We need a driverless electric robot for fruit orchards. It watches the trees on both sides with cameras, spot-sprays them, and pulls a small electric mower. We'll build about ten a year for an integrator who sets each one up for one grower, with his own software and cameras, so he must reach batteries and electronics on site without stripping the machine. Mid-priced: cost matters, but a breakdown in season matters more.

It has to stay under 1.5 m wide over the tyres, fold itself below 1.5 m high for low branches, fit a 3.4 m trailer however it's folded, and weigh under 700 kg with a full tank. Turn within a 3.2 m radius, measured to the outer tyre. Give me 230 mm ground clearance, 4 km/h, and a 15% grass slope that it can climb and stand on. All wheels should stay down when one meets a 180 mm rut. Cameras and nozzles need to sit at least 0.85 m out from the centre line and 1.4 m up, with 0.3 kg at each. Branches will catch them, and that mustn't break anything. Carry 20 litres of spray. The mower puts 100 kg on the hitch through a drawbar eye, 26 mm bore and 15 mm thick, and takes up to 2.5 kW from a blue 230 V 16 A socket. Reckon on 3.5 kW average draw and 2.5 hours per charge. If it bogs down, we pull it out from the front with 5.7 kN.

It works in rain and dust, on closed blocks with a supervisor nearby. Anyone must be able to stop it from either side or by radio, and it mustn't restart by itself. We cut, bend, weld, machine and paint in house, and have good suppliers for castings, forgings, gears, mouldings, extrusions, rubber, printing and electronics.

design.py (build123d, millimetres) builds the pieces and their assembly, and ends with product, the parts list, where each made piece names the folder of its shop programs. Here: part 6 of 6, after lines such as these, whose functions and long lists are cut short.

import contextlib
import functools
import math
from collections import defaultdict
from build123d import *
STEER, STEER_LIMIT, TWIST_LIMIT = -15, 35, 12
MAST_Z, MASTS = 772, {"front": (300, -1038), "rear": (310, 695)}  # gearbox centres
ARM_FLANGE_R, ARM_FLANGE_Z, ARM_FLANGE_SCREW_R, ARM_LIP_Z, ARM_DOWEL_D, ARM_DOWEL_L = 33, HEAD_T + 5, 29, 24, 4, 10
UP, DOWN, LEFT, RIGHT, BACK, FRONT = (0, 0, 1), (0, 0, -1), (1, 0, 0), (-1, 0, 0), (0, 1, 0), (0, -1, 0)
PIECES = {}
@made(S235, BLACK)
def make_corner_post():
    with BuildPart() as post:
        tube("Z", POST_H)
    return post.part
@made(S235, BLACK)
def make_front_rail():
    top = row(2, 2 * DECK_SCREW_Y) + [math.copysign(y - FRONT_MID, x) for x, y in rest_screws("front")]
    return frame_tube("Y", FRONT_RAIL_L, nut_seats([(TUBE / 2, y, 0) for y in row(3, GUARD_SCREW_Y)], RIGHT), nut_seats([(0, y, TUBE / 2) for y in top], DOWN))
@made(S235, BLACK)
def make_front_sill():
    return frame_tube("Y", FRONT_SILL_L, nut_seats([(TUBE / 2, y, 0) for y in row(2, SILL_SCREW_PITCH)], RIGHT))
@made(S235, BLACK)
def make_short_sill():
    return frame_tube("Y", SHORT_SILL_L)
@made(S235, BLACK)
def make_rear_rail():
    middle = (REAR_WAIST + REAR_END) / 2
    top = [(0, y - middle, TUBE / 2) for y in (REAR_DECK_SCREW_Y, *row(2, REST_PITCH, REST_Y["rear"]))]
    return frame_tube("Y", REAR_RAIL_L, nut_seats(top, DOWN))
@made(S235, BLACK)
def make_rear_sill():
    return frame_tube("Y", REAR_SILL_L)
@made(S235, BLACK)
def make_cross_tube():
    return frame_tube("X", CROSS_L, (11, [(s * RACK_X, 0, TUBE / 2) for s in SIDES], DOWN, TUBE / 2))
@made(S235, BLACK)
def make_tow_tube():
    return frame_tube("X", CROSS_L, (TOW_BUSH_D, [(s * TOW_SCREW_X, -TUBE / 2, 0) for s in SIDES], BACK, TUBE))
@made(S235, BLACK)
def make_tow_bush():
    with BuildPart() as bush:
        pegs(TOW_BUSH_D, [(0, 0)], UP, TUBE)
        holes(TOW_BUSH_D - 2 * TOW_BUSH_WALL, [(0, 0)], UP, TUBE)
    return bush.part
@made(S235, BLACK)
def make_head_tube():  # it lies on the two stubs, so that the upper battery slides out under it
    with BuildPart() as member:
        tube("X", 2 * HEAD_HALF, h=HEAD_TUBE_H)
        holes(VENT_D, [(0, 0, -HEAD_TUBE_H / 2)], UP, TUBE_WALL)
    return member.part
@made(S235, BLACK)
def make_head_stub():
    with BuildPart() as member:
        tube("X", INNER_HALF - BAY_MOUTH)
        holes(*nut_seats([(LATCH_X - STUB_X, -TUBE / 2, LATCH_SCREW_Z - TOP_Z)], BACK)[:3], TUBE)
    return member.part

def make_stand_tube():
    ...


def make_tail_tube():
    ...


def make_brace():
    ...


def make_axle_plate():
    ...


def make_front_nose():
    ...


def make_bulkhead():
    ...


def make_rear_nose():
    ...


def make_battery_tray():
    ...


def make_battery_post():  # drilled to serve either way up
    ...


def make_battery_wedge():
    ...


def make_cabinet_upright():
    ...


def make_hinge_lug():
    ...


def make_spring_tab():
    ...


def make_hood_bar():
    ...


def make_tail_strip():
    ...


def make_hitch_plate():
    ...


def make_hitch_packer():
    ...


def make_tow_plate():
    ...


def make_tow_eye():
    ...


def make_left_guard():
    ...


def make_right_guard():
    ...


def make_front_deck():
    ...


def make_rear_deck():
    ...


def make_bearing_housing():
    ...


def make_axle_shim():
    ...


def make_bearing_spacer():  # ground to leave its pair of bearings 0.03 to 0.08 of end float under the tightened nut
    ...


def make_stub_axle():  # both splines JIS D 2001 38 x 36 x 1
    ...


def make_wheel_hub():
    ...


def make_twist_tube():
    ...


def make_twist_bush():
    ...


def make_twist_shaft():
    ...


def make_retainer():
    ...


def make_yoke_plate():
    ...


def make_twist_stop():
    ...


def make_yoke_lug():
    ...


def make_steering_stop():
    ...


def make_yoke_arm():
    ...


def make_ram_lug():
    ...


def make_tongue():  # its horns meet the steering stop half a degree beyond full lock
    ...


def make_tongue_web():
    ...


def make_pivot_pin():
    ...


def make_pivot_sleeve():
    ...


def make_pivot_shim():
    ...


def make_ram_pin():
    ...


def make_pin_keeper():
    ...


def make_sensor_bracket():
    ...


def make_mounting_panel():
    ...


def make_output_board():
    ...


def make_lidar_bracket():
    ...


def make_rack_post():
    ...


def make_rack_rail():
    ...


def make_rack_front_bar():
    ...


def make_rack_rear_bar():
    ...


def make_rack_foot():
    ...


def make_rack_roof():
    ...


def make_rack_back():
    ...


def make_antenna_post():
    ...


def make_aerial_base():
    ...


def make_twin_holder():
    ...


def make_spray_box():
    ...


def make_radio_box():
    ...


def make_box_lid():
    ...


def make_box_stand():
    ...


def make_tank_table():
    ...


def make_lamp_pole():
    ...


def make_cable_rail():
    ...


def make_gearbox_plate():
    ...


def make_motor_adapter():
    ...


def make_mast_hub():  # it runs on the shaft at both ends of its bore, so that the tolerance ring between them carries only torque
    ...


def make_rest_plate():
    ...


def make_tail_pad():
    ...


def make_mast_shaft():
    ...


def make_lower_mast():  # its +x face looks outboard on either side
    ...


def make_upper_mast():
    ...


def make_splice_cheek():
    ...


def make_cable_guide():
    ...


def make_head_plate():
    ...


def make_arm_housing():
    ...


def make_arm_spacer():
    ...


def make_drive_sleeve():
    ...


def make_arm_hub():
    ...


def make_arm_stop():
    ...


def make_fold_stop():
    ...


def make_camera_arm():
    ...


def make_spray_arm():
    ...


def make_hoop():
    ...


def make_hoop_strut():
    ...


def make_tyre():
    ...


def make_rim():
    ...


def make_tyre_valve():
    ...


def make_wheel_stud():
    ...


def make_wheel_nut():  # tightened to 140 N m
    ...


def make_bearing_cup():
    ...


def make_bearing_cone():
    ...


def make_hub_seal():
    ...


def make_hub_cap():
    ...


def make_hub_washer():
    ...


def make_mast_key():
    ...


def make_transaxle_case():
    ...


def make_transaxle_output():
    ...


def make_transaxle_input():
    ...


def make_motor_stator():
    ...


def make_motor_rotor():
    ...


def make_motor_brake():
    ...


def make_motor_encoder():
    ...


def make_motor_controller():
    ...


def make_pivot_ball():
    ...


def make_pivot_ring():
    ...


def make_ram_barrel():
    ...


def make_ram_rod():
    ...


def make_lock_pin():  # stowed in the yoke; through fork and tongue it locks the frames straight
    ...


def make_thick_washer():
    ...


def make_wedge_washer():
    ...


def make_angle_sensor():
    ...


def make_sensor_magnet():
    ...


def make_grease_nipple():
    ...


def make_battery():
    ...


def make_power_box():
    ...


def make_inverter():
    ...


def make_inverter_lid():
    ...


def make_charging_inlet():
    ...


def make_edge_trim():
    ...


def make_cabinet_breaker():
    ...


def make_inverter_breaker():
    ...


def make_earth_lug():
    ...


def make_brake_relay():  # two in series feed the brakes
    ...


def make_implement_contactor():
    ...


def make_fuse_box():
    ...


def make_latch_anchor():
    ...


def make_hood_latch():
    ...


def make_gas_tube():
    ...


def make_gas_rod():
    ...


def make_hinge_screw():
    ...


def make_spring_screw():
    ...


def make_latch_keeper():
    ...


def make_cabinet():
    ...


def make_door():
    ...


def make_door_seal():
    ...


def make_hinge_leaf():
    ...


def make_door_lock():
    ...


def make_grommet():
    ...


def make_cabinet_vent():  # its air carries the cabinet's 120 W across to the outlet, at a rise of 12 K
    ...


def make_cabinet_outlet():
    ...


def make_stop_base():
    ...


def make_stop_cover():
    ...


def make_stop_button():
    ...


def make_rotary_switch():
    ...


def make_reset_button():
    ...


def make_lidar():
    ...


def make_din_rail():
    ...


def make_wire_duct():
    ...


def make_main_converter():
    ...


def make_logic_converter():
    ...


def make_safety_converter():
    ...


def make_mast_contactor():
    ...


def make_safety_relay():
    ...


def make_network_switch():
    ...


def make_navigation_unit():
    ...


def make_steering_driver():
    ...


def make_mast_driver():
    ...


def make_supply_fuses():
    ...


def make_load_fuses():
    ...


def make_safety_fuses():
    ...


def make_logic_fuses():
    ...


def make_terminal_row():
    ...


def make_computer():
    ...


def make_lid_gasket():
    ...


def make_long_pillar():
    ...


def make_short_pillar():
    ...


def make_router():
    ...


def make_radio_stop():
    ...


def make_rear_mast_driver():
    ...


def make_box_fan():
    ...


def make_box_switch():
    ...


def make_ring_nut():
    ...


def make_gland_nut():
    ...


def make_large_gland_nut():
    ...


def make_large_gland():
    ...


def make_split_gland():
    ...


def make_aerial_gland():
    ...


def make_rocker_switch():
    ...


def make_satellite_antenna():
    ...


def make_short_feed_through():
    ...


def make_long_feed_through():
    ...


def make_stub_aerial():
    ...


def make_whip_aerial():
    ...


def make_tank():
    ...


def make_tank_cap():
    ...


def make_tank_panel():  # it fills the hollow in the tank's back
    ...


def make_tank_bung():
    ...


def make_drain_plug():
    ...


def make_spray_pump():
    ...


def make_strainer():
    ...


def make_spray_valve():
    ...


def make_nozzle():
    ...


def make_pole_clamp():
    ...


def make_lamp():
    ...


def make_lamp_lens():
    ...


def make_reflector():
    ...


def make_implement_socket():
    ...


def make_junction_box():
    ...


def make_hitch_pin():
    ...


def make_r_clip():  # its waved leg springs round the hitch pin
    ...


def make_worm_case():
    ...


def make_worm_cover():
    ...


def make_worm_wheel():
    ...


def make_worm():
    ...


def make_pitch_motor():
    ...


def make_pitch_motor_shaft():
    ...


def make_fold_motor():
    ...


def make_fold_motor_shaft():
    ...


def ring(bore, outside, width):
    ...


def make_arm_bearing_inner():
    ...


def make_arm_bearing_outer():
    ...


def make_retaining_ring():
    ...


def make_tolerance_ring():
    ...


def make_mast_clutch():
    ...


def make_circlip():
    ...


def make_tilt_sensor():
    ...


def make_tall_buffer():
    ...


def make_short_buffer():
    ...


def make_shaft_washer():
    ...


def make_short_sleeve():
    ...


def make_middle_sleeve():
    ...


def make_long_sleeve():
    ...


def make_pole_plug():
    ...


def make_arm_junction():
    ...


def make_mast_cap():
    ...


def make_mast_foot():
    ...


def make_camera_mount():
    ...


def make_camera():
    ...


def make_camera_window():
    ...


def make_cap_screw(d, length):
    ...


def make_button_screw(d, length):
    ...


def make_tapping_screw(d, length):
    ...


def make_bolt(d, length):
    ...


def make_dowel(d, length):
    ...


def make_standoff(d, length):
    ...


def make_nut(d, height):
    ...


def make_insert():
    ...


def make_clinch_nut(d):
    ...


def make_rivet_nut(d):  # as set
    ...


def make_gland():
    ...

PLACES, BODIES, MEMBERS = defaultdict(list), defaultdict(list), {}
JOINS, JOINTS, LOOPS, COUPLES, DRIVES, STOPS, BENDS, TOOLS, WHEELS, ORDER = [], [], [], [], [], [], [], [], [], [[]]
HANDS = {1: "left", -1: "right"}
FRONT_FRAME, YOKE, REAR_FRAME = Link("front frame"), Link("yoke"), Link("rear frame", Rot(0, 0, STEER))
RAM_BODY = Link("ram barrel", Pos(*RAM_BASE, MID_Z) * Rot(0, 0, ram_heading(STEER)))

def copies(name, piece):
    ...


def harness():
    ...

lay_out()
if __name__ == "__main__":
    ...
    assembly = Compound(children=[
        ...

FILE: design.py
        *copies("Stand tube", make_stand_tube()),  # Stand tube
        *copies("Tail tube", make_tail_tube()),  # Tail tube
        *copies("Brace", make_brace()),  # Brace
        *copies("Axle plate", make_axle_plate()),  # Axle plate
        *copies("Front nose", make_front_nose()),  # Front nose
        *copies("Bulkhead", make_bulkhead()),  # Bulkhead
        *copies("Rear nose", make_rear_nose()),  # Rear nose
        *copies("Battery tray", make_battery_tray()),  # Battery tray
        *copies("Battery post", make_battery_post()),  # Battery post
        *copies("Battery wedge", make_battery_wedge()),  # Battery wedge
        *copies("Cabinet upright", make_cabinet_upright()),  # Cabinet upright
        *copies("Hinge lug", make_hinge_lug()),  # Hinge lug
        *copies("Spring tab", make_spring_tab()),  # Spring tab
        *copies("Hood bar", make_hood_bar()),  # Hood bar
        *copies("Tail strip", make_tail_strip()),  # Tail strip
        *copies("Hitch plate", make_hitch_plate()),  # Hitch plate
        *copies("Hitch packer", make_hitch_packer()),  # Hitch packer
        *copies("Tow plate", make_tow_plate()),  # Tow plate
        *copies("Tow eye", make_tow_eye()),  # Tow eye
        *copies("Left guard", make_left_guard()),  # Left guard
        *copies("Right guard", make_right_guard()),  # Right guard
        *copies("Front deck", make_front_deck()),  # Front deck
        *copies("Rear deck", make_rear_deck()),  # Rear deck
        *copies("Bearing housing", make_bearing_housing()),  # Bearing housing
        *copies("Axle shim", make_axle_shim()),  # Axle shim
        *copies("Bearing spacer", make_bearing_spacer()),  # Bearing spacer
        *copies("Stub axle", make_stub_axle()),  # Stub axle
        *copies("Wheel hub", make_wheel_hub()),  # Wheel hub
        *copies("Twist tube", make_twist_tube()),  # Twist tube
        *copies("Twist bush", make_twist_bush()),  # Twist bush
        *copies("Twist shaft", make_twist_shaft()),  # Twist shaft
        *copies("Retainer", make_retainer()),  # Retainer
        *copies("Yoke plate", make_yoke_plate()),  # Yoke plate
        *copies("Twist stop", make_twist_stop()),  # Twist stop
        *copies("Yoke lug", make_yoke_lug()),  # Yoke lug
        *copies("Steering stop", make_steering_stop()),  # Steering stop
        *copies("Yoke arm", make_yoke_arm()),  # Yoke arm
        *copies("Ram lug", make_ram_lug()),  # Ram lug
        *copies("Tongue", make_tongue()),  # Tongue
        *copies("Tongue web", make_tongue_web()),  # Tongue web
        *copies("Pivot pin", make_pivot_pin()),  # Pivot pin
        *copies("Pivot sleeve", make_pivot_sleeve()),  # Pivot sleeve
        *copies("Pivot shim", make_pivot_shim()),  # Pivot shim
        *copies("Ram pin", make_ram_pin()),  # Ram pin
        *copies("Pin keeper", make_pin_keeper()),  # Pin keeper
        *copies("Sensor bracket", make_sensor_bracket()),  # Sensor bracket
        *copies("Mounting panel", make_mounting_panel()),  # Mounting panel
        *copies("Output board", make_output_board()),  # Output board
        *copies("Lidar bracket", make_lidar_bracket()),  # Lidar bracket
        *copies("Rack post", make_rack_post()),  # Rack post
        *copies("Rack rail", make_rack_rail()),  # Rack rail
        *copies("Rack front bar", make_rack_front_bar()),  # Rack front bar
        *copies("Rack rear bar", make_rack_rear_bar()),  # Rack rear bar
        *copies("Rack foot", make_rack_foot()),  # Rack foot
        *copies("Rack roof", make_rack_roof()),  # Rack roof
        *copies("Rack back", make_rack_back()),  # Rack back
        *copies("Antenna post", make_antenna_post()),  # Antenna post
        *copies("Aerial base", make_aerial_base()),  # Aerial base
        *copies("Twin holder", make_twin_holder()),  # Twin holder
        *copies("Spray box", make_spray_box()),  # Spray box
        *copies("Radio box", make_radio_box()),  # Radio box
        *copies("Box lid", make_box_lid()),  # Box lid
        *copies("Box stand", make_box_stand()),  # Box stand
        *copies("Tank table", make_tank_table()),  # Tank table
        *copies("Lamp pole", make_lamp_pole()),  # Lamp pole
        *copies("Cable rail", make_cable_rail()),  # Cable rail
        *copies("Gearbox plate", make_gearbox_plate()),  # Gearbox plate
        *copies("Motor adapter", make_motor_adapter()),  # Motor adapter
        *copies("Mast hub", make_mast_hub()),  # Mast hub
        *copies("Rest plate", make_rest_plate()),  # Rest plate
        *copies("Tail pad", make_tail_pad()),  # Tail pad
        *copies("Mast shaft", make_mast_shaft()),  # Mast shaft
        *copies("Lower mast", make_lower_mast()),  # Lower mast
        *copies("Upper mast", make_upper_mast()),  # Upper mast
        *copies("Splice cheek", make_splice_cheek()),  # Splice cheek
        *copies("Cable guide", make_cable_guide()),  # Cable guide
        *copies("Head plate", make_head_plate()),  # Head plate
        *copies("Arm housing", make_arm_housing()),  # Arm housing
        *copies("Arm spacer", make_arm_spacer()),  # Arm spacer
        *copies("Drive sleeve", make_drive_sleeve()),  # Drive sleeve
        *copies("Arm hub", make_arm_hub()),  # Arm hub
        *copies("Arm stop", make_arm_stop()),  # Arm stop
        *copies("Fold stop", make_fold_stop()),  # Fold stop
        *copies("Camera arm", make_camera_arm()),  # Camera arm
        *copies("Spray arm", make_spray_arm()),  # Spray arm
        *copies("Hoop", make_hoop()),  # Hoop
        *copies("Hoop strut", make_hoop_strut()),  # Hoop strut
        *copies("Tyre", make_tyre()),  # Tyre
        *copies("Rim", make_rim()),  # Rim
        *copies("Tyre valve", make_tyre_valve()),  # Tyre valve
        *copies("Wheel stud", make_wheel_stud()),  # Wheel stud
        *copies("Wheel nut", make_wheel_nut()),  # Wheel nut
        *copies("Bearing cup", make_bearing_cup()),  # Bearing cup
        *copies("Bearing cone", make_bearing_cone()),  # Bearing cone
        *copies("Hub seal", make_hub_seal()),  # Hub seal
        *copies("Hub cap", make_hub_cap()),  # Hub cap

        *copies("Hub washer", make_hub_washer()),  # Hub washer
        *copies("Mast key", make_mast_key()),  # Mast key
        *copies("Transaxle case", make_transaxle_case()),  # Transaxle case
        *copies("Transaxle output", make_transaxle_output()),  # Transaxle output
        *copies("Transaxle input", make_transaxle_input()),  # Transaxle input
        *copies("Motor stator", make_motor_stator()),  # Motor stator
        *copies("Motor rotor", make_motor_rotor()),  # Motor rotor
        *copies("Motor brake", make_motor_brake()),  # Motor brake
        *copies("Motor encoder", make_motor_encoder()),  # Motor encoder
        *copies("Motor controller", make_motor_controller()),  # Motor controller
        *copies("Pivot ball", make_pivot_ball()),  # Pivot ball
        *copies("Pivot ring", make_pivot_ring()),  # Pivot ring
        *copies("Ram barrel", make_ram_barrel()),  # Ram barrel
        *copies("Ram rod", make_ram_rod()),  # Ram rod
        *copies("Lock pin", make_lock_pin()),  # Lock pin
        *copies("Thick washer", make_thick_washer()),  # Thick washer
        *copies("Wedge washer", make_wedge_washer()),  # Wedge washer
        *copies("Angle sensor", make_angle_sensor()),  # Angle sensor
        *copies("Sensor magnet", make_sensor_magnet()),  # Sensor magnet
        *copies("Grease nipple", make_grease_nipple()),  # Grease nipple
        *copies("Battery", make_battery()),  # Battery
        *copies("Power box", make_power_box()),  # Power box
        *copies("Inverter", make_inverter()),  # Inverter
        *copies("Inverter lid", make_inverter_lid()),  # Inverter lid
        *copies("Charging inlet", make_charging_inlet()),  # Charging inlet
        *copies("Edge trim", make_edge_trim()),  # Edge trim
        *copies("Cabinet breaker", make_cabinet_breaker()),  # Cabinet breaker
        *copies("Inverter breaker", make_inverter_breaker()),  # Inverter breaker
        *copies("Earth lug", make_earth_lug()),  # Earth lug
        *copies("Brake relay", make_brake_relay()),  # Brake relay
        *copies("Implement contactor", make_implement_contactor()),  # Implement contactor
        *copies("Fuse box", make_fuse_box()),  # Fuse box
        *copies("Latch anchor", make_latch_anchor()),  # Latch anchor
        *copies("Hood latch", make_hood_latch()),  # Hood latch
        *copies("Gas tube", make_gas_tube()),  # Gas tube
        *copies("Gas rod", make_gas_rod()),  # Gas rod
        *copies("Hinge screw", make_hinge_screw()),  # Hinge screw
        *copies("Spring screw", make_spring_screw()),  # Spring screw
        *copies("Latch keeper", make_latch_keeper()),  # Latch keeper
        *copies("Cabinet", make_cabinet()),  # Cabinet
        *copies("Door", make_door()),  # Door
        *copies("Door seal", make_door_seal()),  # Door seal
        *copies("Hinge leaf", make_hinge_leaf()),  # Hinge leaf
        *copies("Door lock", make_door_lock()),  # Door lock
        *copies("Grommet", make_grommet()),  # Grommet
        *copies("Cabinet vent", make_cabinet_vent()),  # Cabinet vent
        *copies("Cabinet outlet", make_cabinet_outlet()),  # Cabinet outlet
        *copies("Stop base", make_stop_base()),  # Stop base
        *copies("Stop cover", make_stop_cover()),  # Stop cover
        *copies("Stop button", make_stop_button()),  # Stop button
        *copies("Rotary switch", make_rotary_switch()),  # Rotary switch
        *copies("Reset button", make_reset_button()),  # Reset button
        *copies("Lidar", make_lidar()),  # Lidar
        *copies("Din rail", make_din_rail()),  # Din rail
        *copies("Wire duct", make_wire_duct()),  # Wire duct
        *copies("Main converter", make_main_converter()),  # Main converter
        *copies("Logic converter", make_logic_converter()),  # Logic converter
        *copies("Safety converter", make_safety_converter()),  # Safety converter
        *copies("Mast contactor", make_mast_contactor()),  # Mast contactor
        *copies("Safety relay", make_safety_relay()),  # Safety relay
        *copies("Network switch", make_network_switch()),  # Network switch
        *copies("Navigation unit", make_navigation_unit()),  # Navigation unit
        *copies("Steering driver", make_steering_driver()),  # Steering driver
        *copies("Mast driver", make_mast_driver()),  # Mast driver
        *copies("Supply fuses", make_supply_fuses()),  # Supply fuses
        *copies("Load fuses", make_load_fuses()),  # Load fuses
        *copies("Safety fuses", make_safety_fuses()),  # Safety fuses
        *copies("Logic fuses", make_logic_fuses()),  # Logic fuses
        *copies("Terminal row", make_terminal_row()),  # Terminal row
        *copies("Computer", make_computer()),  # Computer
        *copies("Lid gasket", make_lid_gasket()),  # Lid gasket
        *copies("Long pillar", make_long_pillar()),  # Long pillar
        *copies("Short pillar", make_short_pillar()),  # Short pillar
        *copies("Router", make_router()),  # Router
        *copies("Radio stop", make_radio_stop()),  # Radio stop
        *copies("Rear mast driver", make_rear_mast_driver()),  # Rear mast driver
        *copies("Box fan", make_box_fan()),  # Box fan
        *copies("Box switch", make_box_switch()),  # Box switch
        *copies("Ring nut", make_ring_nut()),  # Ring nut
        *copies("Gland nut", make_gland_nut()),  # Gland nut
        *copies("Large gland nut", make_large_gland_nut()),  # Large gland nut
        *copies("Large gland", make_large_gland()),  # Large gland
        *copies("Split gland", make_split_gland()),  # Split gland
        *copies("Aerial gland", make_aerial_gland()),  # Aerial gland
        *copies("Rocker switch", make_rocker_switch()),  # Rocker switch
        *copies("Satellite antenna", make_satellite_antenna()),  # Satellite antenna
        *copies("Short feed through", make_short_feed_through()),  # Short feed through
        *copies("Long feed through", make_long_feed_through()),  # Long feed through
        *copies("Stub aerial", make_stub_aerial()),  # Stub aerial
        *copies("Whip aerial", make_whip_aerial()),  # Whip aerial
        *copies("Tank", make_tank()),  # Tank
        *copies("Tank cap", make_tank_cap()),  # Tank cap
        *copies("Tank panel", make_tank_panel()),  # Tank panel
        *copies("Tank bung", make_tank_bung()),  # Tank bung
        *copies("Drain plug", make_drain_plug()),  # Drain plug
        *copies("Spray pump", make_spray_pump()),  # Spray pump
        *copies("Strainer", make_strainer()),  # Strainer
        *copies("Spray valve", make_spray_valve()),  # Spray valve
        *copies("Nozzle", make_nozzle()),  # Nozzle
        *copies("Pole clamp", make_pole_clamp()),  # Pole clamp
        *copies("Lamp", make_lamp()),  # Lamp
        *copies("Lamp lens", make_lamp_lens()),  # Lamp lens
        *copies("Reflector", make_reflector()),  # Reflector
        *copies("Implement socket", make_implement_socket()),  # Implement socket
        *copies("Junction box", make_junction_box()),  # Junction box
        *copies("Hitch pin", make_hitch_pin()),  # Hitch pin
        *copies("R clip", make_r_clip()),  # R clip
        *copies("Worm case", make_worm_case()),  # Worm case
        *copies("Worm cover", make_worm_cover()),  # Worm cover
        *copies("Worm wheel", make_worm_wheel()),  # Worm wheel
        *copies("Worm", make_worm()),  # Worm
        *copies("Pitch motor", make_pitch_motor()),  # Pitch motor
        *copies("Pitch motor shaft", make_pitch_motor_shaft()),  # Pitch motor shaft
        *copies("Fold motor", make_fold_motor()),  # Fold motor
        *copies("Fold motor shaft", make_fold_motor_shaft()),  # Fold motor shaft
        *copies("Arm bearing inner", make_arm_bearing_inner()),  # Arm bearing inner
        *copies("Arm bearing outer", make_arm_bearing_outer()),  # Arm bearing outer
        *copies("Retaining ring", make_retaining_ring()),  # Retaining ring
        *copies("Tolerance ring", make_tolerance_ring()),  # Tolerance ring
        *copies("Mast clutch", make_mast_clutch()),  # Mast clutch
        *copies("Circlip", make_circlip()),  # Circlip
        *copies("Tilt sensor", make_tilt_sensor()),  # Tilt sensor
        *copies("Tall buffer", make_tall_buffer()),  # Tall buffer
        *copies("Short buffer", make_short_buffer()),  # Short buffer
        *copies("Shaft washer", make_shaft_washer()),  # Shaft washer
        *copies("Short sleeve", make_short_sleeve()),  # Short sleeve
        *copies("Middle sleeve", make_middle_sleeve()),  # Middle sleeve
        *copies("Long sleeve", make_long_sleeve()),  # Long sleeve
        *copies("Pole plug", make_pole_plug()),  # Pole plug
        *copies("Arm junction", make_arm_junction()),  # Arm junction
        *copies("Mast cap", make_mast_cap()),  # Mast cap
        *copies("Mast foot", make_mast_foot()),  # Mast foot
        *copies("Camera mount", make_camera_mount()),  # Camera mount
        *copies("Camera", make_camera()),  # Camera
        *copies("Camera window", make_camera_window()),  # Camera window
        *copies("Bolt M12x80", make_bolt(12, 80)),  # Bolt M12x80
        *copies("Bolt M20x50", make_bolt(20, 50)),  # Bolt M20x50
        *copies("Button screw M4x6", make_button_screw(4, 6)),  # Button screw M4x6
        *copies("Button screw M4x10", make_button_screw(4, 10)),  # Button screw M4x10
        *copies("Button screw M4x12", make_button_screw(4, 12)),  # Button screw M4x12
        *copies("Button screw M5x12", make_button_screw(5, 12)),  # Button screw M5x12
        *copies("Button screw M5x35", make_button_screw(5, 35)),  # Button screw M5x35
        *copies("Button screw M6x10", make_button_screw(6, 10)),  # Button screw M6x10
        *copies("Button screw M6x16", make_button_screw(6, 16)),  # Button screw M6x16
        *copies("Button screw M6x20", make_button_screw(6, 20)),  # Button screw M6x20
        *copies("Button screw M6x35", make_button_screw(6, 35)),  # Button screw M6x35
        *copies("Cap screw M3x6", make_cap_screw(3, 6)),  # Cap screw M3x6
        *copies("Cap screw M3x8", make_cap_screw(3, 8)),  # Cap screw M3x8
        *copies("Cap screw M3x10", make_cap_screw(3, 10)),  # Cap screw M3x10
        *copies("Cap screw M4x8", make_cap_screw(4, 8)),  # Cap screw M4x8
        *copies("Cap screw M4x10", make_cap_screw(4, 10)),  # Cap screw M4x10
        *copies("Cap screw M4x12", make_cap_screw(4, 12)),  # Cap screw M4x12
        *copies("Cap screw M4x16", make_cap_screw(4, 16)),  # Cap screw M4x16
        *copies("Cap screw M4x40", make_cap_screw(4, 40)),  # Cap screw M4x40
        *copies("Cap screw M4x50", make_cap_screw(4, 50)),  # Cap screw M4x50
        *copies("Cap screw M5x12", make_cap_screw(5, 12)),  # Cap screw M5x12
        *copies("Cap screw M5x16", make_cap_screw(5, 16)),  # Cap screw M5x16
        *copies("Cap screw M5x35", make_cap_screw(5, 35)),  # Cap screw M5x35
        *copies("Cap screw M5x50", make_cap_screw(5, 50)),  # Cap screw M5x50
        *copies("Cap screw M5x60", make_cap_screw(5, 60)),  # Cap screw M5x60
        *copies("Cap screw M5x65", make_cap_screw(5, 65)),  # Cap screw M5x65
        *copies("Cap screw M6x8", make_cap_screw(6, 8)),  # Cap screw M6x8
        *copies("Cap screw M6x10", make_cap_screw(6, 10)),  # Cap screw M6x10
        *copies("Cap screw M6x12", make_cap_screw(6, 12)),  # Cap screw M6x12
        *copies("Cap screw M6x16", make_cap_screw(6, 16)),  # Cap screw M6x16
        *copies("Cap screw M6x20", make_cap_screw(6, 20)),  # Cap screw M6x20
        *copies("Cap screw M6x40", make_cap_screw(6, 40)),  # Cap screw M6x40
        *copies("Cap screw M6x45", make_cap_screw(6, 45)),  # Cap screw M6x45
        *copies("Cap screw M8x16", make_cap_screw(8, 16)),  # Cap screw M8x16
        *copies("Cap screw M8x25", make_cap_screw(8, 25)),  # Cap screw M8x25
        *copies("Cap screw M10x40", make_cap_screw(10, 40)),  # Cap screw M10x40
        *copies("Clinch nut M4", make_clinch_nut(4)),  # Clinch nut M4
        *copies("Clinch nut M5", make_clinch_nut(5)),  # Clinch nut M5
        *copies("Clinch nut M6", make_clinch_nut(6)),  # Clinch nut M6
        *copies("Dowel 4x10", make_dowel(ARM_DOWEL_D, ARM_DOWEL_L)),  # Dowel 4x10
        *copies("Gland M16", make_gland()),  # Gland M16
        *copies("Insert M4x8", make_insert()),  # Insert M4x8
        *copies("Lock nut M4", make_nut(4, 5)),  # Lock nut M4
        *copies("Lock nut M5", make_nut(5, 6.2)),  # Lock nut M5
        *copies("Lock nut M6", make_nut(6, 7)),  # Lock nut M6
        *copies("Lock nut M12", make_nut(12, 14.4)),  # Lock nut M12
        *copies("Lock nut M24x1.5", make_nut(24, 28.7)),  # Lock nut M24x1.5
        *copies("Rivet nut M4", make_rivet_nut(4)),  # Rivet nut M4
        *copies("Rivet nut M5", make_rivet_nut(5)),  # Rivet nut M5
        *copies("Rivet nut M6", make_rivet_nut(6)),  # Rivet nut M6
        *copies("Standoff M3x12", make_standoff(3, 12)),  # Standoff M3x12
        *copies("Tapping screw 3.5x13", make_tapping_screw(3.5, 13)),  # Tapping screw 3.5x13
        *copies("Washer M5", ring(5.3, 10, 1)),  # Washer M5
        *copies("Washer M6", ring(6.4, 12, 1.6)),  # Washer M6
        *copies("Washer M24", ring(25, 44, 4)),  # Washer M24
    ])

    product = {
        "name": "Robo Fermier orchard robot",
        "yearly": 10,
        "pieces": PIECES,
        "bodies": BODIES,
        "joins": JOINS,
        "joints": JOINTS,
        "stops": STOPS,
        "bends": BENDS,
        "loops": LOOPS,
        "couples": COUPLES,
        "drives": DRIVES,
        "tools": TOOLS,
        "rolls": {"along": FRONT, "wheels": WHEELS},
        # Rails
        #   51.2 V, 200 A and 400 A peak: two batteries in parallel, on 35 mm2, to the distribution unit's 250 A fuse and isolator; all loads take 280 A for seconds
        #   51.2 V, 37 A, ahead of the contactors: the unit's 40 A fuse, 6 mm2 and the cabinet breaker to the supply fuses. From these 25 A and 4 mm2 to the
        #     main converter, 16 A and 2.5 mm2 to the steering driver, 4 and 8 A and 1.5 mm2 to the logic and safety converters
        #   51.2 V, 63 A, ahead of the contactors: the unit's 80 A fuse, 16 mm2 and the inverter breaker to the inverter and charger, which so charges
        #     with the robot switched off, stopped or flat. Its plug opens both channels of the stop circuit
        #   51.2 V, behind precharge and contactors: 100 A and a 25 mm2 pair to each motor controller
        #   230 V, 13 A: inverter, while enabled, behind its RCBO and the implement contactor; 3 x 2.5 mm2 in a conduit to the two junction boxes and their
        #     sockets. Each frame and deck has an earth screw of its own: in front wired to the inverter, at the rear to the conduit's earth core
        #   Switched 24 V, 40 A: main converter, through the mast contactor to the load fuses. Eight motors at their peak, pump, valves and lamps take 36.4 A.
        #     2.5 mm2 to the front mast driver; 4 mm2, by the left trunk, fuse box and conduit, to the rear mast driver and the load inlet of the spray box's board
        #   Live 24 V, 10 A: safety converter, to the safety fuses. Brakes 2.4 A, coils 0.8, the drivers' logic 0.8, safety relay and radio stop 0.3, fans 0.2,
        #     tilt sensors 0.2 and the logic inlets of both boards 0.1: 4.8 A. Drivers and boards so keep their counts and CAN in a stop
        #   12 V, 10 A: logic converter, to the logic fuses; computers, network switch with the router, navigation unit and lidar take 7 A
        #   5 V: from the computers for the cameras, from the rear motor controller for the angle sensor, and on each output board
        #   The rotary switch starts the three converters. Their outputs share only the return
        # Loads, their drivers and their cables
        #   Traction motors, 37 A and 90 A peak: one motor controller each; three phases of 10 mm2
        #   Their brakes, 1.2 A, and encoders: each controller's plug; the two brake relays in series feed both brakes, the rear one by a conduit
        #   Steering actuator, 48 V and 11 A, with its brake and end switches: steering driver; black lead over the rack
        #   Front pitch and fold motors, 4 A peak, and their encoders: mast driver; a black lead, and a grey one through the arm junction
        #   Rear pitch and fold motors and encoders: rear mast driver, likewise
        #   Tilt sensors of masts and arms: their mast driver, by the arm junction and the grey lead. They set the counts at start-up; where sensor and
        #     count differ by 5 degrees a clutch has slipped, and the robot halts
        #   Cameras: first computer, through the arm junctions. Lidar: second computer, over the door's hinge
        #   Satellite antenna: navigation unit. Aerials: router and radio stop
        #   Two stop buttons, the radio stop and the charging inlet's plug switch: in series, in both channels of the safety relay. Its contacts carry the
        #     steering driver's enable, the load inlet of the cabinet's board, and the coils of the mast contactor, both 48 V contactors and both brake relays
        #   Reset button: in series with the break contacts of these contactors and relays and of the implement contactor. The safety relay closes only
        #     as the button is let go, and only if all of them have dropped
        #   Mower: the cabinet's board switches the implement contactor's coil and the inverter's enable. A stop takes their supply; the safety relay's
        #     signal contact, on the board's first input, clears both outputs, and they stay off after the reset until they are commanded again
        #   Pump with its rocker switch, two valves and two lamps, 4.4 A, and two hand switches: the spray box's board. Both fans: the live 24 V
        "cables": harness(),
        "carries": [{"on": ["Tank-1"], "newtons": 200}, {"on": ["Hitch plate-2"], "newtons": 1000}],
        "order": ORDER[0],
        "show": [
            {"move": {"steer": -STEER}, "seconds": 1},
            {"move": {"roll": 700, "front left arm": 35, "front right arm": 35, "rear left arm": 20, "rear right arm": 20}, "seconds": 1.5},
            {"move": {"roll": 1400, "front left arm": 0, "front right arm": 0, "rear left arm": 60, "rear right arm": 60}, "seconds": 1.5},
            {"move": {"steer": -STEER + 25, **{f"{end} {hand} arm": 90 for end in MASTS for hand in HANDS.values()}}, "seconds": 1.5},
            {"move": {f"{end} {hand} mast": 90 for end in MASTS for hand in HANDS.values()}, "seconds": 1.5},
        ],
        "spec": {"grams": 570000, "volts": 51.2, "watts": 3500, "loads": [{"on": "Tow eye-1", "newtons": 5700, "way": FRONT}]},
    }
